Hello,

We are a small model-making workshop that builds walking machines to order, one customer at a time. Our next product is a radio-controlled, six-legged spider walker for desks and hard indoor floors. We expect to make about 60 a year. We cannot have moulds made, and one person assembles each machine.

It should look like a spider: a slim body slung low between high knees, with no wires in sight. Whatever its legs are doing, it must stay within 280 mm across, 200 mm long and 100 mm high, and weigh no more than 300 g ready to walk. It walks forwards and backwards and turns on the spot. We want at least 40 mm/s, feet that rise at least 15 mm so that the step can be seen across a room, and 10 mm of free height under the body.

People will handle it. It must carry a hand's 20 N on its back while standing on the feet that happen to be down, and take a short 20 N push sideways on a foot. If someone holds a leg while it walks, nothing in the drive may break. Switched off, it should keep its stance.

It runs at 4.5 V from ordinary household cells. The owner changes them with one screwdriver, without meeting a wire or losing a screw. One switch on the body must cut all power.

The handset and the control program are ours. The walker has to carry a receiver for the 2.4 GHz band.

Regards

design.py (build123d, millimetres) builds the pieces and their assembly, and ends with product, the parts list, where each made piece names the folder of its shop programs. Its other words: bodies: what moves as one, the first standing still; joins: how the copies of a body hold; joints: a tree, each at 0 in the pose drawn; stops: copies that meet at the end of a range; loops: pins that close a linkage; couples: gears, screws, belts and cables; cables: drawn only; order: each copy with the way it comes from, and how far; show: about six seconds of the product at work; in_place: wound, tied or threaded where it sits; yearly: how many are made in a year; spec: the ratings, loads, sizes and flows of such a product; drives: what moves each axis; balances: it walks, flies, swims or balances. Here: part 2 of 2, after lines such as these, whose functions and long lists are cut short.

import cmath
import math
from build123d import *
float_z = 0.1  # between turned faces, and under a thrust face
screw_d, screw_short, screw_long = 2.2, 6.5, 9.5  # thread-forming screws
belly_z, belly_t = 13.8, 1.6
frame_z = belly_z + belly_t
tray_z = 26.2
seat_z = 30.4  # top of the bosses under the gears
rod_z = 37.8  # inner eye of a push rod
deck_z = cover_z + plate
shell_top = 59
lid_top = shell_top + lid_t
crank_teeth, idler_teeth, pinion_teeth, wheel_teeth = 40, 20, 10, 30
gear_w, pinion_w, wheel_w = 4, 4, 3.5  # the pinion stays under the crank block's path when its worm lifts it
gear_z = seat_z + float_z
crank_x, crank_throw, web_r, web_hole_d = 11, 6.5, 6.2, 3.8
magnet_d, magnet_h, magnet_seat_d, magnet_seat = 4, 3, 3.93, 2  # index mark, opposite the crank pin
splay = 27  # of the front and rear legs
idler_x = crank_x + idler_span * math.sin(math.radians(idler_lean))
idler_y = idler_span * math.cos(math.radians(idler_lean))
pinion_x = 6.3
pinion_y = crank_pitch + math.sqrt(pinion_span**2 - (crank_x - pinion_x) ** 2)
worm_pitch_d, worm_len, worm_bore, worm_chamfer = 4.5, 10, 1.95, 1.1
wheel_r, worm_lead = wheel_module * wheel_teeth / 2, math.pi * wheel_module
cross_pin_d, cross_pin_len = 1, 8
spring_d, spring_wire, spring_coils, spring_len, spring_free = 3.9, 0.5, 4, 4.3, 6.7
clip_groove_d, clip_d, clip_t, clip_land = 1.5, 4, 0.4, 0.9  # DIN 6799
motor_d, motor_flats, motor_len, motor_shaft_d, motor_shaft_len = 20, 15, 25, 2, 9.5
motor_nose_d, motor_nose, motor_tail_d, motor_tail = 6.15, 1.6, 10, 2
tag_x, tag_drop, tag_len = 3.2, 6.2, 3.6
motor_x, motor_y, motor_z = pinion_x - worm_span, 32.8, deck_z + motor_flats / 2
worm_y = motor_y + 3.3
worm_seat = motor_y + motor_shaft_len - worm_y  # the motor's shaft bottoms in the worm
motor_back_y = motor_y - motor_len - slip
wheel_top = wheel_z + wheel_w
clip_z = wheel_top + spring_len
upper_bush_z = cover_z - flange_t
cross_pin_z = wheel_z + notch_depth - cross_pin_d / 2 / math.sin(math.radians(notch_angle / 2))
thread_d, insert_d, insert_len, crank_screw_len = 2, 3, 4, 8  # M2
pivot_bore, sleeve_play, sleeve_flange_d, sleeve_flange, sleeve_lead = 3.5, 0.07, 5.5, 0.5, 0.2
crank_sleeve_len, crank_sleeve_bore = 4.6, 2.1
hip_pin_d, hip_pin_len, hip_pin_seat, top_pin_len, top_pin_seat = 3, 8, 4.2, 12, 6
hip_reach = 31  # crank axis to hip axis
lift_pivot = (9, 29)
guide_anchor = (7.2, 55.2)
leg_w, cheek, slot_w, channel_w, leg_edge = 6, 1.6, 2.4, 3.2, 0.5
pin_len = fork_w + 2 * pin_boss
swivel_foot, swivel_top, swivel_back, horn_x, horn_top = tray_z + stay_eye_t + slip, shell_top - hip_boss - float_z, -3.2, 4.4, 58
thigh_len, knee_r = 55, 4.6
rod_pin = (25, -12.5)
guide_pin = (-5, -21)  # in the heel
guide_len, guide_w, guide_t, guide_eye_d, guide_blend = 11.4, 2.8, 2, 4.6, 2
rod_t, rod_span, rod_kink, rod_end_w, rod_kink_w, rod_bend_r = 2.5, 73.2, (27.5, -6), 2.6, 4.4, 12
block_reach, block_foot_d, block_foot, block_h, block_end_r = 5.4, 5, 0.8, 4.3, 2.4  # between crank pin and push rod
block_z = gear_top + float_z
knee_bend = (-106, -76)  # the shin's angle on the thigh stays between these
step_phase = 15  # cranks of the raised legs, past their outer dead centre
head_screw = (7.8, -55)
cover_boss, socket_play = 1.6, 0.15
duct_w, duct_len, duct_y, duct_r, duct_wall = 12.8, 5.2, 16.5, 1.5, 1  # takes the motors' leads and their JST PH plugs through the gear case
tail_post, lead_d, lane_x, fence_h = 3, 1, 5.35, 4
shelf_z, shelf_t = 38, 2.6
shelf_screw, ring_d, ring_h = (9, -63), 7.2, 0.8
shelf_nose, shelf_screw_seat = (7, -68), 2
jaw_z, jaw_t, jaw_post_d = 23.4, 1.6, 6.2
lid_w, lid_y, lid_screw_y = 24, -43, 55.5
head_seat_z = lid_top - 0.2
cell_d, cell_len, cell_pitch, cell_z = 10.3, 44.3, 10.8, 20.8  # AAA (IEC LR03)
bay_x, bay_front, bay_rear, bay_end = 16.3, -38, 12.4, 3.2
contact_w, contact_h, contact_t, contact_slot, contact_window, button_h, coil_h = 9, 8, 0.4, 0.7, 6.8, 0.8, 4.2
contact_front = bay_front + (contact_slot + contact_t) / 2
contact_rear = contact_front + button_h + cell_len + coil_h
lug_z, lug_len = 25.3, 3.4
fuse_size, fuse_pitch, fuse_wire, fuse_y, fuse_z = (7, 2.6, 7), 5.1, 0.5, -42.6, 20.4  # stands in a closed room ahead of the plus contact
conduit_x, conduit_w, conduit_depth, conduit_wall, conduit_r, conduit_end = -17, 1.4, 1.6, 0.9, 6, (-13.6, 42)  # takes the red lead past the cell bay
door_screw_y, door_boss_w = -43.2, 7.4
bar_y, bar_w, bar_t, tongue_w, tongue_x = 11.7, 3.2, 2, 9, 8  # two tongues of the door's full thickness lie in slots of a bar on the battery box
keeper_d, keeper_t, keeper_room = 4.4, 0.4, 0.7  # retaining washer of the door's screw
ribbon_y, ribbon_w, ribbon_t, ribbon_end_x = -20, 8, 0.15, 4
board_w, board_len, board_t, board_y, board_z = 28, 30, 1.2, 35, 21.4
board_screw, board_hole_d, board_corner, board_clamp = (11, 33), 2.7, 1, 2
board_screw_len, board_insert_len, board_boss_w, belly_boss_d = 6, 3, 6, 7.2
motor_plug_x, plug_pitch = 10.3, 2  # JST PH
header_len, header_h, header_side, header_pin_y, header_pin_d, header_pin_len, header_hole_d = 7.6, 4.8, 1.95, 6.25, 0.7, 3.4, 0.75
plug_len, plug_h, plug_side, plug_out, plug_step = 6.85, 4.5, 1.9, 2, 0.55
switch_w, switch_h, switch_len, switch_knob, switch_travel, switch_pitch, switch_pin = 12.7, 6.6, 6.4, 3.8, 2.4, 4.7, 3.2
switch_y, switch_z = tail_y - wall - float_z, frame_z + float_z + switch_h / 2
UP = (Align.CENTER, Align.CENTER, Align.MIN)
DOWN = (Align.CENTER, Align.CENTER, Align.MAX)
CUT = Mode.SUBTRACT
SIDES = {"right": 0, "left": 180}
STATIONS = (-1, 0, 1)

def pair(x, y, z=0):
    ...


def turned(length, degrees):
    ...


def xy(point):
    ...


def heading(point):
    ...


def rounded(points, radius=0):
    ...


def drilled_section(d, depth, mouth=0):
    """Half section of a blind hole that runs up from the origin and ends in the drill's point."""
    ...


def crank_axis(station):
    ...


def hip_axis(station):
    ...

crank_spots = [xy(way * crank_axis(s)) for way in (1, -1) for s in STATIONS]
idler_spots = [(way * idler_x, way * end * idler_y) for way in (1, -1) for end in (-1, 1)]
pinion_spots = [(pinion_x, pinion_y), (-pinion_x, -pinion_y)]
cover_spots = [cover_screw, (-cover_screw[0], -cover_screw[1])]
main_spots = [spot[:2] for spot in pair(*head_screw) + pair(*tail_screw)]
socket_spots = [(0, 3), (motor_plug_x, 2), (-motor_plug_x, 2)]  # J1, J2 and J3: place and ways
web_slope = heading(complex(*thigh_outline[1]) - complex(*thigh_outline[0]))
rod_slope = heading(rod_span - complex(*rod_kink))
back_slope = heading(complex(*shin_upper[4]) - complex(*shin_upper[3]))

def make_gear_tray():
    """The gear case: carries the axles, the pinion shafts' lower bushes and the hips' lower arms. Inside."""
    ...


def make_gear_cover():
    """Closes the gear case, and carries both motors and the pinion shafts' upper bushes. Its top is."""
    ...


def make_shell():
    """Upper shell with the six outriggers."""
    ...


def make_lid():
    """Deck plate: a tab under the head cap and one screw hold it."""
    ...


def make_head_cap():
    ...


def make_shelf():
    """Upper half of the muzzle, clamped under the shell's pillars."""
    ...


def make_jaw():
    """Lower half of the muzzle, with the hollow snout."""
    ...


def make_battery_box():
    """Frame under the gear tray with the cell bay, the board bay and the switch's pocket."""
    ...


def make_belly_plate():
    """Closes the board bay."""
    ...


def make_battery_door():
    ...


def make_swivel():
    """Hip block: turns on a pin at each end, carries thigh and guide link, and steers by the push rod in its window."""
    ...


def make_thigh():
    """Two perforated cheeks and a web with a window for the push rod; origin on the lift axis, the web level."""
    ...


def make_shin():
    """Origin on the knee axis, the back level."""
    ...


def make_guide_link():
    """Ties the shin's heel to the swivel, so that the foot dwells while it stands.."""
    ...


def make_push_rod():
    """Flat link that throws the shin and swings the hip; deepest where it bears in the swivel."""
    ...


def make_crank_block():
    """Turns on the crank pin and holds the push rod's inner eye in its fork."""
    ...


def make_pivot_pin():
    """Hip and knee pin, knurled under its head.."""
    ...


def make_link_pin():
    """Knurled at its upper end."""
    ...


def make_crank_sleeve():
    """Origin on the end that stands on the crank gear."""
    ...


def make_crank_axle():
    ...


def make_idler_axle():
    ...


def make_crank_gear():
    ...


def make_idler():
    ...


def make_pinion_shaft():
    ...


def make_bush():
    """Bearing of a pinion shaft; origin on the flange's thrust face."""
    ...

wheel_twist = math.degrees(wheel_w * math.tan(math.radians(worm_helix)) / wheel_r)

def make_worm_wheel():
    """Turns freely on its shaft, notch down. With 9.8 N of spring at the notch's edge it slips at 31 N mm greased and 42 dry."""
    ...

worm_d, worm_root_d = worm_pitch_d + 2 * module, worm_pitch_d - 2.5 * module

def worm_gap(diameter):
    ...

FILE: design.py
def make_worm():
    """One start, right-handed; pressed on the motor's shaft until this bottoms in the bore."""
    with BuildPart() as groove:
        with BuildLine() as turn:
            Helix(worm_lead, worm_lead, worm_pitch_d / 2)
        with BuildSketch(Plane.XZ):
            add(rounded([(d / 2, side * worm_gap(d) / 2) for d, side in ((worm_root_d, -1), (worm_d + 0.2, -1), (worm_d + 0.2, 1), (worm_root_d, 1))]))
        sweep(path=turn.line, is_frenet=True)
    with BuildPart() as worm:
        Cylinder(worm_d / 2, worm_len, align=UP, rotation=(0, 0, 90))
        chamfer(worm.edges().filter_by(GeomType.CIRCLE), worm_chamfer)
        for k in range(-1, math.ceil(worm_len / worm_lead) + 1):
            with Locations((0, 0, k * worm_lead)):
                add(groove.part, mode=CUT)
        with BuildSketch(Plane.XZ), Locations(Location((0, worm_len), 180)):
            add(drilled_section(worm_bore, worm_seat, sleeve_lead))
        revolve(mode=CUT)
    return worm.part


def make_clutch_spring():
    with BuildPart() as spring:
        Cylinder(spring_d / 2, spring_len, align=UP)
        Cylinder(spring_d / 2 - spring_wire, spring_len, align=UP, mode=CUT)
    return spring.part


def make_receiver():
    with BuildPart() as board:
        with BuildSketch():
            RectangleRounded(board_w, board_len, board_corner)
            with Locations(*pair(board_screw[0], board_screw[1] - board_y)):
                Circle(board_hole_d / 2, mode=CUT)
            for x, ways in socket_spots:
                with Locations((x, header_pin_y - board_len / 2)), GridLocations(plug_pitch, 0, ways, 1):
                    Circle(header_hole_d / 2, mode=CUT)
        extrude(amount=board_t)
    return board.part


# ================================================================ bought parts
def pan_screw(d, length, head_d, head_h, point):
    with BuildPart() as screw:
        with BuildSketch(Plane.XZ):
            tip_r = d / 2 - min(point, d / 2 - 0.2)
            add(rounded([(0, -length), (tip_r, -length), (d / 2, point - length), (d / 2, 0), (head_d / 2, 0), (head_d / 2, head_h), (0, head_h)]))
        revolve()
        fillet(screw.edges().group_by(Axis.Z)[-1], 0.45 * head_h)
        with Locations((0, 0, head_h)), PolarLocations(0, 2, angular_range=180):
            Box(0.5 * head_d, 0.5, 0.5 * head_h, align=DOWN, mode=CUT)
    return screw.part


def make_short_screw():
    return pan_screw(screw_d, screw_short, 4.2, 1.83, 1.76)


def make_long_screw():
    return pan_screw(screw_d, screw_long, 4.2, 1.83, 1.76)


def make_crank_screw():
    return pan_screw(thread_d, crank_screw_len, 4, 1.6, 0.24)


def make_board_screw():
    return pan_screw(thread_d, board_screw_len, 4, 1.6, 0.24)


def heat_set_insert(length):
    # The knurl, which melts into the hole's wall, is not drawn
    with BuildPart() as insert:
        Cylinder(insert_d / 2, length, align=DOWN)
        Cylinder(thread_d / 2, length, align=DOWN, mode=CUT)
    return insert.part


def make_insert():
    return heat_set_insert(insert_len)


def make_board_insert():
    return heat_set_insert(board_insert_len)


def grooved_pin(length):
    # The grooves on its upper half are not drawn
    with BuildPart() as pin:
        Cylinder(hip_pin_d / 2, length, align=DOWN)
        chamfer(pin.edges().filter_by(GeomType.CIRCLE), 0.3)
    return pin.part


def make_hip_pin():
    return grooved_pin(hip_pin_len)


def make_top_pin():
    return grooved_pin(top_pin_len)


def make_cross_pin():
    # Slotted spring pin, drawn solid at its fitted size
    with BuildPart() as pin:
        Cylinder(cross_pin_d / 2, cross_pin_len)
        chamfer(pin.edges().filter_by(GeomType.CIRCLE), 0.1)
    return pin.part


def make_clutch_clip():
    with BuildPart() as clip:
        with BuildSketch():
            Circle(clip_d / 2)
            Circle(clip_groove_d / 2, mode=CUT)
            Rectangle(clip_d, 0.85 * clip_groove_d, align=(Align.MIN, Align.CENTER), mode=CUT)
        extrude(amount=clip_t)
    return clip.part


def make_magnet():
    with BuildPart() as magnet:
        Cylinder(magnet_d / 2, magnet_h, align=UP)
        chamfer(magnet.edges().filter_by(GeomType.CIRCLE), 0.2)
    return magnet.part


def make_door_washer():
    """Grips the door screw's thread, so that the screw stays with the door."""
    with BuildPart() as washer:
        Cylinder(keeper_d / 2, keeper_t, align=UP)
        Hole(thread_d / 2 - 0.02)
    return washer.part


def make_pull_ribbon():
    """Glued to the tray, led round the right cell and folded onto the door: a pull lifts the cells out."""
    width, height = ribbon_end_x + bay_x - float_z, tray_z - frame_z - ribbon_t / 3
    with BuildPart() as ribbon:
        with BuildSketch(Plane.XZ.offset(-ribbon_y)), Locations((-ribbon_end_x, tray_z - height / 2)):
            RectangleRounded(2 * width, height, 3)
            RectangleRounded(2 * (width - ribbon_t), height - 2 * ribbon_t, 3 - ribbon_t, mode=CUT)
            Rectangle(2 * width, 2 * height, align=(Align.MAX, Align.CENTER), mode=CUT)
        extrude(amount=ribbon_w / 2, both=True)
    return ribbon.part


def make_motor():
    with BuildPart() as motor:
        with BuildSketch():
            Circle(motor_d / 2)
            Rectangle(motor_d + 1, motor_flats, mode=Mode.INTERSECT)
        extrude(amount=-motor_len)
        Cylinder(motor_nose_d / 2, motor_nose, align=UP)
        with Locations((0, 0, -motor_len)):
            Cylinder(motor_tail_d / 2, motor_tail, align=DOWN)
            with Locations(*pair(tag_x, tag_drop)):  # solder tags
                Box(1.6, 0.4, tag_len, align=DOWN)
        with Locations((0, 0, motor_nose)):
            Cylinder(motor_shaft_d / 2 + 0.03, motor_len, align=DOWN, mode=CUT)
    return motor.part


def make_motor_shaft():
    with BuildPart() as shaft:
        with Locations((0, 0, motor_shaft_len)):
            Cylinder(motor_shaft_d / 2, motor_shaft_len + motor_len - motor_nose - 0.05, align=DOWN)
    return shaft.part


def make_capacitor():
    """Ceramic disc across the motor's tags; origin midway between its leads' ends."""
    with BuildPart() as capacitor:
        with BuildLine() as leads:
            FilletPolyline((-tag_x, 0), (-tag_x, 3.6), (tag_x, 3.6), (tag_x, 0), radius=1.5)
        with BuildSketch(Plane.XZ), Locations((-tag_x, 0)):
            Circle(0.25)
        sweep(path=leads.line)
        with Locations((0, 4.6)):
            Cylinder(2, 1.6)
    return capacitor.part


def make_cell():
    with BuildPart() as cell:
        Cylinder(cell_d / 2, cell_len - 1.2, align=UP)
        chamfer(cell.edges().filter_by(GeomType.CIRCLE), 0.45)
        Cylinder(1.85, cell_len, align=UP)
    return cell.part


def contact(buttons, coils):
    """A battery contact facing +Z; a single one has a solder lug, bent back over its upper edge."""
    single = len(buttons + coils) == 1
    with BuildPart() as strip:
        Box(contact_w + (0 if single else cell_pitch), contact_h, contact_t, align=DOWN)
        for x in buttons:
            with Locations((x, 0)):
                Cone(2.4, 1.8, button_h, align=UP)
        for x in coils:
            with Locations((x, 0)):
                Cone(3, 1.8, coil_h, align=UP)
                Cone(2.5, 1.3, coil_h, align=UP, mode=CUT)
        if not single:  # ears that the gear tray holds down
            with GridLocations(cell_pitch, 0, 2, 1):
                Box(3, 2 * (tray_z - cell_z - float_z), contact_t, align=DOWN)
        else:
            Box(2, lug_z - cell_z, contact_t, align=(Align.CENTER, Align.MIN, Align.MAX))
            with Locations((0, lug_z - cell_z)):
                Box(2, contact_t, lug_len, align=DOWN)
    return strip.part


def make_plus_contact():
    return contact([0], [])


def make_minus_contact():
    return contact([], [0])


def make_twin_contact():
    return contact([-cell_pitch / 2], [cell_pitch / 2])


def make_fuse():
    """Origin below and ahead of the plus contact's lug, on which one lead lies; the red lead is soldered to the other."""
    top = lug_z + fuse_wire / 2 - fuse_z
    with BuildPart() as fuse:
        with BuildLine() as bent:
            FilletPolyline((0, 0, 0), (0, 0, top), (0, contact_front - contact_t - lug_len / 2 - fuse_y, top), radius=1)
        with BuildSketch():
            Circle(fuse_wire / 2)
        sweep(path=bent.line)
        with Locations((-fuse_pitch, 0)):
            Cylinder(fuse_wire / 2, top + fuse_wire / 2, align=UP)
        with BuildSketch(Plane.XZ), Locations((-fuse_pitch / 2, 0)):
            RectangleRounded(fuse_size[0], fuse_size[2], 1)
        extrude(amount=fuse_size[1] / 2, both=True)
    return fuse.part


def plug_nose(ways, grip=0):
    """Section of the part of a plug that enters its socket."""
    with BuildSketch(Plane.XZ) as section, Locations((0, header_h / 2)):
        Rectangle((ways - 1) * plug_pitch + 2 * (plug_side - plug_step) + grip, plug_h - 2 * plug_step + grip)
    return section.sketch


def socket(ways):
    """JST PH side-entry header; origin on the board, under its mouth, which faces -Y."""
    # The contact pins inside it are not drawn
    with BuildPart() as header:
        Box((ways - 1) * plug_pitch + 2 * header_side, header_len, header_h, align=(Align.CENTER, Align.MIN, Align.MIN))
        extrude(plug_nose(ways), plug_len - plug_out, dir=(0, 1, 0), mode=CUT)
        with Locations((0, header_pin_y)), GridLocations(plug_pitch, 0, ways, 1):
            Cylinder(header_pin_d / 2, header_pin_len, align=DOWN)
    return header.part


def plug(ways):
    """JST PH housing as it sits in its socket, which grips it."""
    # Its crimp contacts and its key are not drawn
    with BuildPart() as housing:
        with Locations((0, 0, header_h / 2)):
            Box((ways - 1) * plug_pitch + 2 * plug_side, plug_out, plug_h, align=(Align.CENTER, Align.MAX, Align.CENTER))
        extrude(plug_nose(ways, grip=0.02), plug_len - plug_out, dir=(0, 1, 0))
    return housing.part


def make_supply_socket():
    return socket(3)


def make_motor_socket():
    return socket(2)


def make_supply_plug():
    return plug(3)


def make_motor_plug():
    return plug(2)


def make_switch():
    with BuildPart() as switch:
        Box(switch_w, switch_h, switch_len, align=DOWN)
        Box(switch_knob + switch_travel, switch_knob + 0.1, 2, align=DOWN, mode=CUT)
        with Locations((0, 0, -2)):
            Box(switch_knob + switch_travel + 2, switch_knob + 1.1, 1.1, align=DOWN, mode=CUT)
        with Locations((0, 0, -switch_len)), GridLocations(switch_pitch, 0, 3, 1):
            Box(0.8, 1.6, switch_pin, align=DOWN)
    return switch.part


def make_switch_knob():
    with BuildPart() as knob:
        with Locations((0, 0, -2.05)):
            Box(switch_knob, switch_knob, 6.5, align=UP)
            Box(switch_knob + 2, switch_knob + 1, 1, align=DOWN)
    return knob.part


def meet(a, from_a, b, from_b):
    """The point at these distances from a and b, to the right of the line from a to b."""
    span = abs(b - a)
    along = (from_a**2 - from_b**2 + span**2) / (2 * span)
    return a + (b - a) / span * complex(along, -math.sqrt(from_a**2 - along**2))


class Leg:
    """One leg's linkage for its crank's angle. Points in the leg's plane are complex: outward + height j."""

    def __init__(self, side, station, raised):
        self.side, self.station, self.raised = side, station, raised
        self.name = f"{side} {('front', 'middle', 'rear')[1 + station * (1 if side == 'right' else -1)]}"
        phase = step_phase + (0 if raised else 180)
        reach = hip_reach - turned(crank_throw, phase)
        self.crank_angle = station * splay + phase
        self.crank = Rot(0, 0, SIDES[side]) * Pos(*xy(crank_axis(station)), gear_z) * Rot(0, 0, self.crank_angle)
        self.plane = Rot(0, 0, SIDES[side]) * Pos(*xy(hip_axis(station))) * Rot(0, 0, station * splay + heading(reach))
        self.block, self.root = complex(-abs(reach), block_z), complex(block_reach - abs(reach), rod_z)
        self.hip, self.anchor = complex(*lift_pivot), complex(*guide_anchor)
        low, high = knee_bend
        for _ in range(40):
            bend = (low + high) / 2
            heel = thigh_len + complex(*guide_pin) * turned(1, bend)  # from the lift axis, along the thigh
            self.guide = meet(self.hip, abs(heel), self.anchor, guide_len)
            thigh_angle = heading((self.guide - self.hip) / heel)
            self.knee, self.shin_angle = self.hip + turned(thigh_len, thigh_angle), thigh_angle + bend
            self.eye = self.knee + complex(*rod_pin) * turned(1, self.shin_angle)
            low, high = (bend, high) if abs(self.eye - self.root) < rod_span else (low, bend)
        self.rod_angle = heading(self.eye - self.root)
        self.pin_side = 1 if side == "right" else -1  # the pins go in from behind

    def place(self, point, angle=0):
        return self.plane * Pos(point.real, 0, point.imag) * Rot(0, -angle, 0)

    def pin(self, point, width):
        return self.place(point) * Rot(-90 * self.pin_side, 0, 0) * Pos(0, 0, width / 2)

    def at(self, point, aside=0):
        return list((self.place(point) * Pos(0, aside)).position)

    def way(self, angle):
        return list(Plane(self.place(0j, angle)).x_dir)

    def across(self):
        return list(Plane(self.plane).y_dir * self.pin_side)


def in_mesh(teeth, mate_teeth, mate_angle, from_mate):
    """The angle at which a gear's teeth lie in the gaps of its mate."""
    line = heading(from_mate)
    return line + 180 - (180 - mate_teeth * (line - mate_angle)) / teeth


legs = [Leg(side, station, (station == 0) == (side == "left")) for side in SIDES for station in STATIONS]
from_below = Rot(180, 0, 0)
idler_places, shaft_places, motor_places, worm_places = [], [], [], []
for (side, turn), middle, last in zip(SIDES.items(), legs[1::3], legs[2::3]):
    for end in (-1, 1):
        angle = in_mesh(idler_teeth, crank_teeth, middle.crank_angle, complex(idler_x - crank_x, end * idler_y))
        idler_places.append(Rot(0, 0, turn) * Pos(idler_x, end * idler_y, gear_z) * Rot(0, 0, angle))
    angle = in_mesh(pinion_teeth, crank_teeth, last.crank_angle, complex(pinion_x, pinion_y) - crank_axis(1)) % (360 / pinion_teeth)
    shaft_places.append(Rot(0, 0, turn) * Pos(pinion_x, pinion_y, gear_z) * Rot(0, 0, angle))
    tooth_y = pinion_y - math.radians(angle - wheel_twist * (wheel_top - motor_z) / wheel_w - 180) * wheel_r
    motor_places.append(Rot(0, 0, turn) * Pos(motor_x, motor_y, motor_z) * Rot(-90, 0, 0))
    worm_end = worm_y + worm_len
    worm_places.append(motor_places[-1] * Pos(0, 0, worm_end - motor_y) * from_below * Rot(0, 0, 360 * (tooth_y - worm_end) / worm_lead))
rear_legs = [leg for leg in legs if leg.name.endswith("rear")]
switch_place = Pos(0, switch_y, switch_z) * Rot(-90, 0, 0)
socket_places = [Pos(x, board_y - board_len / 2, board_z) * Rot(0, 180, 0) for x, _ in socket_spots]

if __name__ == "__main__":
    crank_gear, idler, crank_axle, idler_axle = make_crank_gear(), make_idler(), make_crank_axle(), make_idler_axle()
    pinion_shaft, worm_wheel, clutch_spring, cross_pin = make_pinion_shaft(), make_worm_wheel(), make_clutch_spring(), make_cross_pin()
    motor, motor_shaft, worm, capacitor = make_motor(), make_motor_shaft(), make_worm(), make_capacitor()
    swivel, thigh, shin, guide_link, push_rod = make_swivel(), make_thigh(), make_shin(), make_guide_link(), make_push_rod()
    pivot_pin, link_pin, crank_block, crank_sleeve = make_pivot_pin(), make_link_pin(), make_crank_block(), make_crank_sleeve()
    hip_pin, top_pin, magnet, motor_socket, motor_plug = make_hip_pin(), make_top_pin(), make_magnet(), make_motor_socket(), make_motor_plug()
    crank_screw, short_screw, long_screw = make_crank_screw(), make_short_screw(), make_long_screw()
    cell, twin_contact, clutch_clip, insert = make_cell(), make_twin_contact(), make_clutch_clip(), make_insert()
    bush, board_insert, board_fixing = make_bush(), make_board_insert(), make_board_screw()
    assembly = Compound(children=[
        Location() * make_gear_tray(),  # Gear tray-1
        Location() * make_gear_cover(),  # Gear cover-1
        Location() * make_shell(),  # Shell-1
        Location() * make_lid(),  # Lid-1
        Location() * make_head_cap(),  # Head cap-1
        Location() * make_shelf(),  # Shelf-1
        Location() * make_jaw(),  # Jaw-1
        Location() * make_battery_box(),  # Battery box-1
        Location() * make_belly_plate(),  # Belly plate-1
        Location() * make_battery_door(),  # Battery door-1
        *[leg.plane * swivel for leg in legs],  # Swivel
        *[leg.place(leg.hip, heading(leg.knee - leg.hip) + web_slope) * thigh for leg in legs],  # Thigh
        *[leg.place(leg.knee, leg.shin_angle + back_slope) * shin for leg in legs],  # Shin
        *[leg.place(leg.anchor, heading(leg.guide - leg.anchor)) * guide_link for leg in legs],  # Guide link
        *[leg.place(leg.root, leg.rod_angle) * push_rod for leg in legs],  # Push rod
        *[leg.place(leg.block) * crank_block for leg in legs],  # Crank block
        *[leg.crank * Pos(crank_throw, 0, gear_w) * crank_sleeve for leg in legs],  # Crank sleeve
        *[leg.crank * Pos(crank_throw, 0, gear_w + crank_sleeve_len + sleeve_flange) * crank_screw for leg in legs],  # Crank screw
        *[leg.pin(point, pin_len) * pivot_pin for leg in legs for point in (leg.hip, leg.knee)],  # Pivot pin
        *[leg.pin(point, leg_w) * link_pin for leg in legs for point in (leg.anchor, leg.guide, leg.eye, leg.root)],  # Link pin
        *[leg.plane * Pos(0, 0, swivel_top - top_pin_seat) * from_below * top_pin for leg in legs],  # Top pin
        *[leg.plane * Pos(0, 0, swivel_foot + hip_pin_seat) * hip_pin for leg in legs],  # Hip pin
        *[leg.crank * Pos(crank_throw, 0, gear_w) * insert for leg in legs],  # Insert
        Pos(0, door_screw_y, frame_z + keeper_room) * from_below * insert,  # Insert-7
        *[leg.crank * crank_gear for leg in legs],  # Crank gear
        *[leg.crank * Pos(-web_r, 0, magnet_seat - magnet_h) * magnet for leg in rear_legs],  # Magnet
        *[place * idler for place in idler_places],  # Idler
        *[Pos(x, y, seat_z) * crank_axle for x, y in crank_spots],  # Crank axle
        *[Pos(x, y, seat_z) * idler_axle for x, y in idler_spots],  # Idler axle
        *[Pos(x, y, seat_z) * bush for x, y in pinion_spots],  # Bush
        *[Pos(x, y, upper_bush_z) * from_below * bush for x, y in pinion_spots],  # Bush
        *[place * pinion_shaft for place in shaft_places],  # Pinion shaft
        *[place * Pos(0, 0, wheel_top - gear_z) * clutch_spring for place in shaft_places],  # Clutch spring
        *[place * Pos(0, 0, clip_z - gear_z) * Rot(0, 0, 180) * clutch_clip for place in shaft_places],  # Clutch clip
        *[place * Pos(0, 0, wheel_top - gear_z) * from_below * worm_wheel for place in shaft_places],  # Worm wheel
        *[place * Pos(0, 0, cross_pin_z - gear_z) * Rot(0, 90, 0) * cross_pin for place in shaft_places],  # Cross pin
        *[place * motor for place in motor_places],  # Motor
        *[place * motor_shaft for place in motor_places],  # Motor shaft
        *[place * worm for place in worm_places],  # Worm
        *[place * Pos(0, tag_drop - 0.2, 0.4 - motor_len - tag_len) * Rot(0, 0, 180) * capacitor for place in motor_places],  # Capacitor
        switch_place * make_switch(),  # Switch-1
        switch_place * Pos(-switch_travel / 2, 0) * make_switch_knob(),  # Switch knob-1
        Pos(0, board_y, board_z + board_t) * Rot(0, 180, 0) * make_receiver(),  # Receiver-1
        socket_places[0] * make_supply_socket(),  # Supply socket-1
        socket_places[0] * make_supply_plug(),  # Supply plug-1
        *[place * motor_socket for place in socket_places[1:]],  # Motor socket
        *[place * motor_plug for place in socket_places[1:]],  # Motor plug
        Pos(cell_pitch, fuse_y, fuse_z) * make_fuse(),  # Fuse-1
        Pos(cell_pitch, contact_front, cell_z) * Rot(90, 180, 0) * make_plus_contact(),  # Plus contact-1
        Pos(-cell_pitch, contact_rear, cell_z) * Rot(90, 0, 0) * make_minus_contact(),  # Minus contact-1
        Pos(-cell_pitch / 2, contact_front, cell_z) * Rot(-90, 0, 0) * twin_contact,  # Twin contact-1
        Pos(cell_pitch / 2, contact_rear, cell_z) * Rot(90, 0, 0) * twin_contact,  # Twin contact-2
        *[Pos(x, contact_rear - coil_h, cell_z) * Rot(90, 0, 0) * cell for x in (-cell_pitch, cell_pitch)],  # Cell
        Pos(0, contact_front + coil_h, cell_z) * Rot(-90, 0, 0) * cell,  # Cell-3
        Location() * make_pull_ribbon(),  # Pull ribbon-1
        *[Pos(x, y, jaw_z) * from_below * long_screw for x, y in main_spots],  # Body screw
        *[Pos(x, y, deck_z + cover_boss) * short_screw for x, y in cover_spots],  # Screw
        *[Pos(spot) * short_screw for spot in pair(*shelf_screw, shelf_z + shelf_t + ring_h - shelf_screw_seat)],  # Screw
        *[Pos(spot) * short_screw for spot in [*pair(*head_screw, head_seat_z), (0, lid_screw_y, head_seat_z)]],  # Screw
        Pos(0, door_screw_y, belly_z) * from_below * board_fixing,  # Door screw-1
        Pos(0, door_screw_y, frame_z) * make_door_washer(),  # Door washer-1
        *[Pos(spot) * from_below * board_insert for spot in pair(*board_screw, board_z + board_t)],  # Board insert
        *[Pos(spot) * from_below * board_fixing for spot in pair(*board_screw, board_z - board_clamp)],  # Board screw
    ])


# ================================================================ the product
def copies(piece, *numbers):
    return [f"{piece}-{n}" for n in numbers]


def made(name, material, finish, **more):
    return {name: {"folder": name.lower().replace(" ", "_"), "material": material, "finish": finish, **more}}


def put(names, way=None, travel=30):
    return {"put": names if isinstance(names, list) else [names], **({"from": list(way), "travel": travel} if way else {})}


def lead(colour, *points):
    """A 26 AWG wire through points (x, y, z, direction)."""
    return {"d": lead_d, "finish": f"{colour} plastic", "through": [["frame", [x, y, z], list(way)] for x, y, z, way in points]}


GREEN, BLACK, ANODISED = "#555a32 plastic", "#141414 plastic", "black anodised"
ABOVE, BELOW, AHEAD, BEHIND, LEFT, RIGHT = (0, 0, 1), (0, 0, -1), (0, -1, 0), (0, 1, 0), (-1, 0, 0), (1, 0, 0)
MOTOR = "brushed DC motor, size 130, knurled shaft, 4.5 V, 9000 rpm at 1.2 mN m, 1.5 A stalled"
SWITCH = "slide switch SPDT 28 V 6 A, 12.7 x 6.6"

bodies, joins, joints, loops, couples, drives, crank_steps, leg_steps = {"frame": ["Gear tray-1"]}, [], [], [], [], [], [], []
for n, leg in enumerate(legs, 1):
    name, across, crank_insert = leg.name, leg.across(), f"Insert-{n}"
    lift_pin, knee_pin = copies("Pivot pin", 2 * n - 1, 2 * n)
    anchor_pin, knee_link_pin, eye_pin, root_pin = copies("Link pin", *range(4 * n - 3, 4 * n + 1))
    index = [f"Magnet-{rear_legs.index(leg) + 1}"] if leg in rear_legs else []
    bodies |= {
        f"{name} crank": [f"Crank gear-{n}", crank_insert, f"Crank sleeve-{n}", f"Crank screw-{n}", *index],
        f"{name} crank block": [f"Crank block-{n}", root_pin],
        f"{name} swivel": [f"Swivel-{n}", f"Hip pin-{n}", f"Top pin-{n}", anchor_pin],
        f"{name} thigh": [f"Thigh-{n}", lift_pin, knee_pin],
        f"{name} shin": [f"Shin-{n}", knee_link_pin, eye_pin],
        f"{name} guide link": [f"Guide link-{n}"],
        f"{name} push rod": [f"Push rod-{n}"],
    }
    hosts = {"Swivel": (f"Hip pin-{n}", f"Top pin-{n}", anchor_pin), "Thigh": (lift_pin, knee_pin), "Shin": (knee_link_pin, eye_pin),
             "Crank block": (root_pin,), "Crank gear": (crank_insert, *index)}
    joins += [[guest, f"{host}-{n}", "press"] for host, guests in hosts.items() for guest in guests]  # the knurled inserts are melted in
    joins.append([f"Crank screw-{n}", crank_insert, "glue"])  # a drop of cyanoacrylate threadlocker for plastics (Loctite 425), in the insert
    fitted = [put(f"Crank gear-{n}"), put(crank_insert, ABOVE, 8), *[put(magnet_copy, BELOW, 8) for magnet_copy in index]]
    crank_steps += [{"group": f"{name} crank gear", "steps": fitted}, put(f"@{name} crank gear", ABOVE)]
    # Only the crank turns all round. It leads the rest: hip swing 12 degrees each way, hip lift 7 and knee 29 in all; listed without ranges
    joints += [
        {"name": f"{name} crank", "type": "hinge", "on": "frame", "moves": f"{name} crank", "at": list(leg.crank.position), "axis": ABOVE},
        {"name": f"{name} crank block", "type": "hinge", "on": f"{name} crank", "moves": f"{name} crank block", "at": leg.at(leg.block + 2j), "axis": ABOVE},
        {"name": f"{name} hip swing", "type": "hinge", "on": "frame", "moves": f"{name} swivel", "at": leg.at(shell_top * 1j - 3j), "axis": ABOVE},
        {"name": f"{name} hip lift", "type": "hinge", "on": f"{name} swivel", "moves": f"{name} thigh", "at": leg.at(leg.hip), "axis": across},
        {"name": f"{name} knee", "type": "hinge", "on": f"{name} thigh", "moves": f"{name} shin", "at": leg.at(leg.knee), "axis": across},
        {"name": f"{name} guide link", "type": "hinge", "on": f"{name} swivel", "moves": f"{name} guide link", "at": leg.at(leg.anchor), "axis": across},
        {"name": f"{name} push rod", "type": "hinge", "on": f"{name} shin", "moves": f"{name} push rod", "at": leg.at(leg.eye), "axis": across},
    ]
    loops += [
        {"between": [f"{name} guide link", f"{name} shin"], "at": leg.at(leg.guide), "axis": across},
        *[{"between": [f"{name} push rod", f"{name} crank block"], "at": leg.at(leg.root, way * rod_t / 2), "axis": across} for way in (1, -1)],  # both cheeks
    ]
    guide_way, rod_way = leg.way(heading(leg.guide - leg.anchor)), leg.rod_angle + rod_slope + 180
    leg_steps += [
        {"group": f"{name} leg", "steps": [
            put(f"Swivel-{n}"), put(f"Hip pin-{n}", BELOW, 12), put(f"Top pin-{n}", ABOVE, 15), put(f"Guide link-{n}", guide_way, 15), put(anchor_pin, across, 10),
            put(f"Shin-{n}", guide_way, 25), put(knee_link_pin, across, 10),
            put(f"Thigh-{n}", BELOW, 70), put([lift_pin, knee_pin], across, 15),
            {"put": [f"Push rod-{n}"], "path": [[12 * v for v in leg.way(rod_way + (-3.7 if leg.raised else 3.7))], [65 * v for v in leg.way(rod_way)]]},
            put(eye_pin, across, 10),
            put(f"Crank block-{n}", leg.way(180), 10), put(root_pin, across, 10)]},
        put(f"@{name} leg", ABOVE), put(f"Crank sleeve-{n}", ABOVE, 15), put(f"Crank screw-{n}", ABOVE, 15),
    ]

# Silicone grease with PTFE goes on every axle, sleeve, pin and tooth as it is fitted, and on the worms, the wheels' bores
# and the clutches' notches before the shell closes them in.
drive_steps = []

for n, side in enumerate(SIDES, 1):
    row = legs[3 * n - 3:3 * n]
    first, middle, last = [f"{leg.name} crank" for leg in row]
    gears = copies("Crank gear", 3 * n - 2, 3 * n - 1, 3 * n)
    shaft_axis, pin_way = list(Plane(motor_places[n - 1]).z_dir), Plane(shaft_places[n - 1]).x_dir
    for k, leg, crank, gear in ((2 * n - 1, row[0], first, gears[0]), (2 * n, row[2], last, gears[2])):
        name = f"{leg.name} idler"
        bodies[name] = [f"Idler-{k}"]
        joints.append({"name": name, "type": "hinge", "on": "frame", "moves": name, "at": list(idler_places[k - 1].position), "axis": ABOVE})
        couples += [
            {"follows": name, "drive": middle, "ratio": -crank_teeth / idler_teeth, "between": [f"Idler-{k}", gears[1]]},
            {"follows": crank, "drive": name, "ratio": -idler_teeth / crank_teeth, "between": [gear, f"Idler-{k}"]},
        ]
    bodies[f"{side} worm wheel"] = [f"Pinion shaft-{n}", f"Clutch spring-{n}", f"Clutch clip-{n}", f"Worm wheel-{n}", f"Cross pin-{n}"]
    bodies[f"{side} motor"] = [f"Motor shaft-{n}", f"Worm-{n}"]
    joins += [[f"Cross pin-{n}", f"Pinion shaft-{n}", "press"], [f"Worm-{n}", f"Motor shaft-{n}", "press"], [f"Capacitor-{n}", f"Motor-{n}", "solder"]]
    joints += [
        {"name": f"{side} worm wheel", "type": "hinge", "on": "frame", "moves": f"{side} worm wheel", "at": list(shaft_places[n - 1].position), "axis": ABOVE},
        {"name": f"{side} motor", "type": "hinge", "on": "frame", "moves": f"{side} motor", "at": list(motor_places[n - 1].position), "axis": shaft_axis},
    ]
    # Power runs from the motor through worm, pinion and end crank, and the worm locks the way back; listed from the middle crank
    couples += [
        {"follows": f"{side} worm wheel", "drive": last, "ratio": -crank_teeth / pinion_teeth, "between": [f"Pinion shaft-{n}", gears[2]]},
        {"follows": f"{side} motor", "drive": f"{side} worm wheel", "ratio": wheel_teeth, "between": [f"Worm-{n}", f"Worm wheel-{n}"]},
    ]
    # Rated: 1.2 mN m x 120 x 0.36 (greased worm 0.46, spur gears and bearings 0.8), for the side's three cranks together.
    # Peak: under the clutch's 31 N mm x 4 x 0.8 = 0.10 greased (0.13 dry); the motor gives 0.12 at its current limit.
    drives.append({"joint": middle, "by": [f"Motor-{n}", f"Motor shaft-{n}"], "rated": 0.05, "peak": 0.09, "speed": 450, "brake": False})
    drive_steps[:0] = [  # the left motor goes in first, and both plugs go down the duct before the right motor is seated over it
        put(f"Cross pin-{n}", pin_way, 12),
        {"group": f"{side} motor", "steps": [put([f"Motor-{n}", f"Motor shaft-{n}"]), put(f"Worm-{n}", shaft_axis, 12), put(f"Capacitor-{n}", [-v for v in shaft_axis], 10)]},
        put(f"@{side} motor", ABOVE),
        {**put(f"Worm wheel-{n}", ABOVE, 15), "lead": 360 * wheel_w / wheel_twist, "at": list(shaft_places[n - 1].position)},
        put(f"Clutch spring-{n}", ABOVE, 15), put(f"Clutch clip-{n}", pin_way, 10),
    ]
axles = [*copies("Crank axle", *range(1, 7)), *copies("Idler axle", *range(1, 5))]
box_inserts, lower_bushes, upper_bushes = [*copies("Board insert", 1, 2), "Insert-7"], copies("Bush", 1, 2), copies("Bush", 3, 4)
for host, guests in (("Gear tray-1", axles + lower_bushes), ("Gear cover-1", upper_bushes), ("Battery box-1", box_inserts)):
    joins += [[guest, host, "press"] for guest in guests]  # axles and bushes are pressed, the inserts melted in
joins += [["Door washer-1", "Door screw-1", "press"], ["Pull ribbon-1", "Gear tray-1", "glue"], ["Fuse-1", "Plus contact-1", "solder"]]
sockets, plugs = ["Supply socket-1", *copies("Motor socket", 1, 2)], ["Supply plug-1", *copies("Motor plug", 1, 2)]
for header, housing in zip(sockets, plugs):
    joins += [[header, "Receiver-1", "solder"], [housing, header, "press"]]
bodies["switch"] = ["Switch knob-1"]
joints.append({"name": "switch", "type": "slide", "on": "frame", "moves": "switch", "at": list(switch_place.position), "axis": RIGHT,
               "range": [0, switch_travel], "holds_by": ["Switch knob-1", "Switch-1"]})

# Supply: three AAA cells, 4.5 V, 0.6 A walking and 2 A at most.
#   plus contact - 1.6 A resettable fuse - red lead - switch - orange lead - J1.1 - polarity guard - motor rail; minus contact - black lead - J1.3.
#   The switch is the stop: it cuts the drives and the logic.
# Logic: 3.3 V, 25 mA for the 2.4 GHz module and the controller, from a regulator with its own diode and reservoir.
# Motors: a DRV8833 holds each to 1 A (the clutch slips at 0.85), and shuts off under 2.6 V, before the logic fails at 2.2.
#   Right motor: bridge A, J2, yellow pair. Left motor: bridge B, J3, blue pair. No brakes; no lead crosses a joint.
# Index: Hall switches U4 (right) and U5 (left) on the receiver, 3 mA each at 3.3 V, see the magnets in the rear cranks.
#   The controller homes both sides, trims their speeds to keep the pulses half a turn apart, and reverses a side only at a dead
#   centre, so that three feet are down in walking and turning alike. It stops both motors when a pulse is missing for 2 s.
# The leads are soldered on the bench and end in three JST PH plugs. Their slack lies in loops over the receiver, which comes 30 out
#   of its bay: the plugs are mated and pulled there, in the hand.
plug_y, plug_z, over_z = board_y - board_len / 2 - plug_out, board_z - header_h / 2, lug_z + 0.35
tag_y, tag_z, low_z = motor_y - motor_len - tag_len, motor_z - tag_drop, deck_z + 0.7
terminal_y, terminal_z, bend_r = switch_y - switch_len - switch_pin / 2, switch_z + 0.8, 3.3
loop_x, loop_y, loop_neck, lane_pitch = 7.1, 43.5, 34, 1.1


def into_plug(x, pin_x):
    """Forward over the receiver and round its edge."""
    return [(x, plug_y, over_z, AHEAD), ((x + pin_x) / 2, plug_y - 3.5, (over_z + plug_z) / 2, (pin_x - x, 0, plug_z - over_z)), (pin_x, plug_y, plug_z, BEHIND)]


def slack(way, ring):
    """One of the nested loops: back along the middle of the bay, outward, and forward again inside the receiver's boss."""
    r = bend_r + ring * lane_pitch
    return [(way * (loop_x - r), loop_y, over_z, BEHIND), (way * loop_x, loop_y + r, over_z, (way, 0, 0)), (way * (loop_x + r), loop_y, over_z, AHEAD),
            (way * (loop_x - bend_r + (ring + 1) * lane_pitch), loop_neck, over_z, AHEAD)]


def backward(points):
    return [(x, y, z, [-v for v in way]) for x, y, z, way in reversed(points)]


def from_motor(way, ring):
    """Through the throat and the channel beside the right motor, down the duct, round a loop and into J2 or J3."""
    upper, loop = way < 0, slack(way, ring)
    x, y, z = lane_x + (ring if upper else 1 - ring) * lead_d, duct_y + 0.6 + upper * lane_pitch, low_z + upper * lane_pitch
    return [(x, motor_back_y - tail_post, z, BEHIND), (x, y - bend_r, z, BEHIND), (x - 0.9, y, z - bend_r, BELOW),
            (loop[0][0], duct_y - lane_pitch, over_z + bend_r, BELOW), (loop[0][0], duct_y - lane_pitch + bend_r, over_z, BEHIND),
            *loop, *into_plug(loop[-1][0], way * (motor_plug_x + (ring - 0.5) * plug_pitch))]


black_loop, red_z = slack(-1, 2), tray_z - conduit_w / 2
cables = [
    lead("black", (-cell_pitch, contact_rear + lug_len, lug_z, BEHIND), (black_loop[-1][0], plug_y + 2 * bend_r, over_z, BEHIND), *backward(black_loop),
         *into_plug(black_loop[0][0], -plug_pitch)),
    lead("red", (cell_pitch - fuse_pitch, fuse_y, red_z, LEFT), (conduit_x + conduit_r, fuse_y, red_z, LEFT), (conduit_x, fuse_y + conduit_r, red_z, BEHIND),
         (conduit_x, loop_neck, red_z, BEHIND), (-14.7, 40, red_z, (1, 2, 0)), (-13.7, 44, over_z, BEHIND), (-11, 48.8, over_z, (5, 4, 0)), (-7.5, 50.6, over_z, (2, 1, 0)),
         (-switch_pitch, terminal_y, over_z - bend_r, BELOW), (-switch_pitch, terminal_y, terminal_z, BELOW)),
    lead("orange", (0, terminal_y, terminal_z, ABOVE), (0, terminal_y, over_z - bend_r, ABOVE), (0, terminal_y - bend_r, over_z, AHEAD), *into_plug(lane_pitch, plug_pitch)),
    lead("yellow", (motor_x + tag_x, tag_y, tag_z, (-1, -2, 0)), (-0.9, 2.4, tag_z, AHEAD), (2.2, -0.7, low_z, RIGHT), (lane_x, 2.4, low_z, BEHIND), *from_motor(1, 1)),
    lead("yellow", (motor_x - tag_x, tag_y, tag_z, AHEAD), (2.2, -1.8, low_z, RIGHT), (lane_x + lead_d, 2.4, low_z, BEHIND), *from_motor(1, 0)),
    lead("blue", (-motor_x - tag_x, -tag_y, tag_z, BEHIND), *from_motor(-1, 0)),
    lead("blue", (-motor_x + tag_x, -tag_y, tag_z, BEHIND), *from_motor(-1, 1)),
]

product = {
    "name": "Radio-controlled hexapod spider walker",
    "yearly": 60,
    "pieces": {
        **made("Gear tray", "ABS", BLACK),
        **made("Gear cover", "ABS", BLACK),
        **made("Shell", "ABS", GREEN),
        **made("Lid", "ABS", GREEN),
        **made("Head cap", "ABS", GREEN),
        **made("Shelf", "ABS", GREEN),
        **made("Jaw", "ABS", GREEN),
        **made("Battery box", "ABS", BLACK),
        **made("Belly plate", "ABS", BLACK),
        **made("Battery door", "ABS", BLACK),
        **made("Swivel", "PA12", BLACK),
        **made("Thigh", "PA12", BLACK),
        **made("Shin", "PA12", BLACK),
        **made("Guide link", "aluminium 5052-H32", ANODISED),
        **made("Push rod", "aluminium 7075-T6", ANODISED),
        **made("Crank block", "PA12", BLACK),
        **made("Crank sleeve", "aluminium 6061-T6", ANODISED),
        **made("Pivot pin", "free-cutting steel 11SMnPb30", "blackened steel"),
        **made("Link pin", "free-cutting steel 11SMnPb30", "blackened steel"),
        **made("Crank axle", "aluminium 7075-T6", ANODISED),
        **made("Idler axle", "aluminium 7075-T6", ANODISED),
        **made("Crank gear", "acetal (POM)", "#d8d4c4 plastic"),
        **made("Idler", "PA6", "#e6dfc4 plastic"),
        **made("Pinion shaft", "brass C360", "brass"),
        **made("Worm wheel", "acetal (POM)", "#d8d4c4 plastic"),
        **made("Worm", "brass C360", "brass"),
        **made("Bush", "acetal (POM)", "#d8d4c4 plastic"),
        **made("Clutch spring", "stainless steel 304", "stainless steel"),
        **made("Receiver", "FR4", "green plastic"),
        "Motor": {"bought": MOTOR, "finish": "zinc steel", "grams": 16.2},
        "Motor shaft": {"bought": MOTOR, "finish": "steel", "material": "steel C45", "grams": 0.8},
        "Capacitor": {"bought": "ceramic disc capacitor 100 nF 50 V", "finish": "#c8782d plastic", "grams": 0.1},
        "Hip pin": {"bought": f"grooved pin ISO 8741 {hip_pin_d}x{hip_pin_len}", "finish": "steel", "material": "free-cutting steel 11SMnPb30", "grams": 0.44},
        "Top pin": {"bought": f"grooved pin ISO 8741 {hip_pin_d}x{top_pin_len}", "finish": "blackened steel", "material": "free-cutting steel 11SMnPb30", "grams": 0.66},
        "Fuse": {"bought": "resettable fuse 16 V 1.6 A, radial leads", "finish": "#d9a520 plastic", "grams": 0.25},
        "Supply socket": {"bought": "JST S3B-PH-K header", "finish": "#efe6cf plastic", "material": "PA6", "grams": 0.2},
        "Motor socket": {"bought": "JST S2B-PH-K header", "finish": "#efe6cf plastic", "material": "PA6", "grams": 0.15},
        "Supply plug": {"bought": "JST PHR-3 plug with crimp contacts", "finish": "white plastic", "material": "PA6", "grams": 0.15},
        "Motor plug": {"bought": "JST PHR-2 plug with crimp contacts", "finish": "white plastic", "material": "PA6", "grams": 0.1},
        "Clutch clip": {"bought": f"DIN6799 {clip_groove_d}"},
        "Magnet": {"bought": f"MAGNET {magnet_d}x{magnet_h}"},
        "Door washer": {"bought": "screw retaining washer M2, nylon", "finish": "#e6dfc4 plastic", "material": "PA6", "grams": 0.01},
        "Pull ribbon": {"bought": f"polyester ribbon {ribbon_w} mm", "finish": "red fabric", "material": "fabric", "grams": 0.03},
        "Cross pin": {"bought": "spring pin ISO 8752 1x8", "finish": "blackened steel", "material": "spring steel", "grams": 0.03},
        "Switch": {"bought": SWITCH, "finish": "zinc steel", "grams": 1.8},
        "Switch knob": {"bought": SWITCH, "finish": BLACK, "grams": 0.2},
        "Plus contact": {"bought": "AAA battery button contact with solder lug", "finish": "nickel", "material": "steel DC01", "grams": 0.3},
        "Minus contact": {"bought": "AAA battery spring contact with solder lug", "finish": "nickel", "material": "spring steel", "grams": 0.4},
        "Twin contact": {"bought": "AAA battery twin contact, spring and button", "finish": "nickel", "material": "spring steel", "grams": 0.7},
        "Cell": {"bought": "CELL AAA", "grams": 11.5},
        "Crank screw": {"bought": f"ISO7045 M{thread_d}x{crank_screw_len}"},
        "Insert": {"bought": f"INSERT M{thread_d}x{insert_len}"},
        "Board screw": {"bought": f"ISO7045 M{thread_d}x{board_screw_len}"},
        "Door screw": {"bought": f"ISO7045 M{thread_d}x{board_screw_len}", "finish": "blackened steel"},
        "Board insert": {"bought": f"INSERT M{thread_d}x{board_insert_len}"},
        "Body screw": {"bought": f"TAPPING {screw_d}x{screw_long}", "finish": "blackened steel"},
        "Screw": {"bought": f"TAPPING {screw_d}x{screw_short}", "finish": "blackened steel"},
    },
    "bodies": bodies,
    "joins": joins,
    "joints": joints,
    "loops": loops,
    "couples": couples,
    "drives": drives,
    "balances": True,  # it walks, on three feet at a time, with no balance control
    "stops": [{"joint": "switch", "at": end, "between": ["Switch knob-1", "Switch-1"]} for end in (0, switch_travel)],
    "cables": cables,
    "order": [
        put("Gear tray-1"), put(lower_bushes, ABOVE, 20), *crank_steps, put(copies("Idler", *range(1, 5)), ABOVE), put(axles, ABOVE),
        put(copies("Pinion shaft", 1, 2), ABOVE),
        *leg_steps,
        {"group": "cover", "steps": [put("Gear cover-1"), put(upper_bushes, BELOW, 10)]},
        put("@cover", ABOVE, 60), put(copies("Screw", 1, 2), ABOVE),
        *drive_steps,
        {"group": "battery box", "steps": [
            put("Battery box-1"), put(box_inserts, BELOW, 15), put(["Minus contact-1", *copies("Twin contact", 1, 2)], ABOVE, 15),
            {"group": "plus contact", "steps": [put("Plus contact-1"), put("Fuse-1", ABOVE, 10)]}, put("@plus contact", ABOVE, 15)]},
        put("@battery box", BELOW),
        {"group": "muzzle", "steps": [put("Jaw-1"), put("Shelf-1", ABOVE, 10), put(copies("Screw", 3, 4), ABOVE, 10)]},
        put("@muzzle", AHEAD),
        put("Shell-1", ABOVE, 65), put(copies("Body screw", 1, 2, 3, 4), BELOW),
        put("Lid-1", ABOVE), put("Head cap-1", ABOVE), put(copies("Screw", 5, 6, 7), ABOVE),
        put(["Switch-1", "Switch knob-1"], BELOW),
        {"group": "receiver", "steps": [put("Receiver-1"), put(sockets, BELOW, 10), put(plugs, AHEAD, 10)]},
        put("@receiver", BELOW), put("Belly plate-1", BELOW), put(copies("Board screw", 1, 2), BELOW),
        put(copies("Cell", 1, 2, 3), BELOW), {"put": ["Pull ribbon-1"], "in_place": "threaded"}, put("Door washer-1", BELOW),
        {"put": ["Battery door-1"], "path": [[0, -bar_w - 1, 0], [0, 0, -20]]}, put("Door screw-1", BELOW),
    ],
    "show": [
        {"move": {"right middle crank": -step_phase, "left middle crank": -step_phase}, "seconds": 0.4},
        {"move": {"right middle crank": 1080 - step_phase, "left middle crank": -1080 - step_phase}, "seconds": 3.4, "steady": True},
        {"move": {"right middle crank": 1800 - step_phase, "left middle crank": -360 - step_phase}, "seconds": 2.2, "steady": True},
    ],
    "spec": {
        "size": [242, 168, 87],
        "grams": 225,
        "volts": 4.5,
        "loads": [{"on": "Lid-1", "newtons": 20, "way": BELOW, "at": [0, 0, lid_top]}, *[{"joint": drive["joint"], "newton_metres": 0.13} for drive in drives]],
    },
}
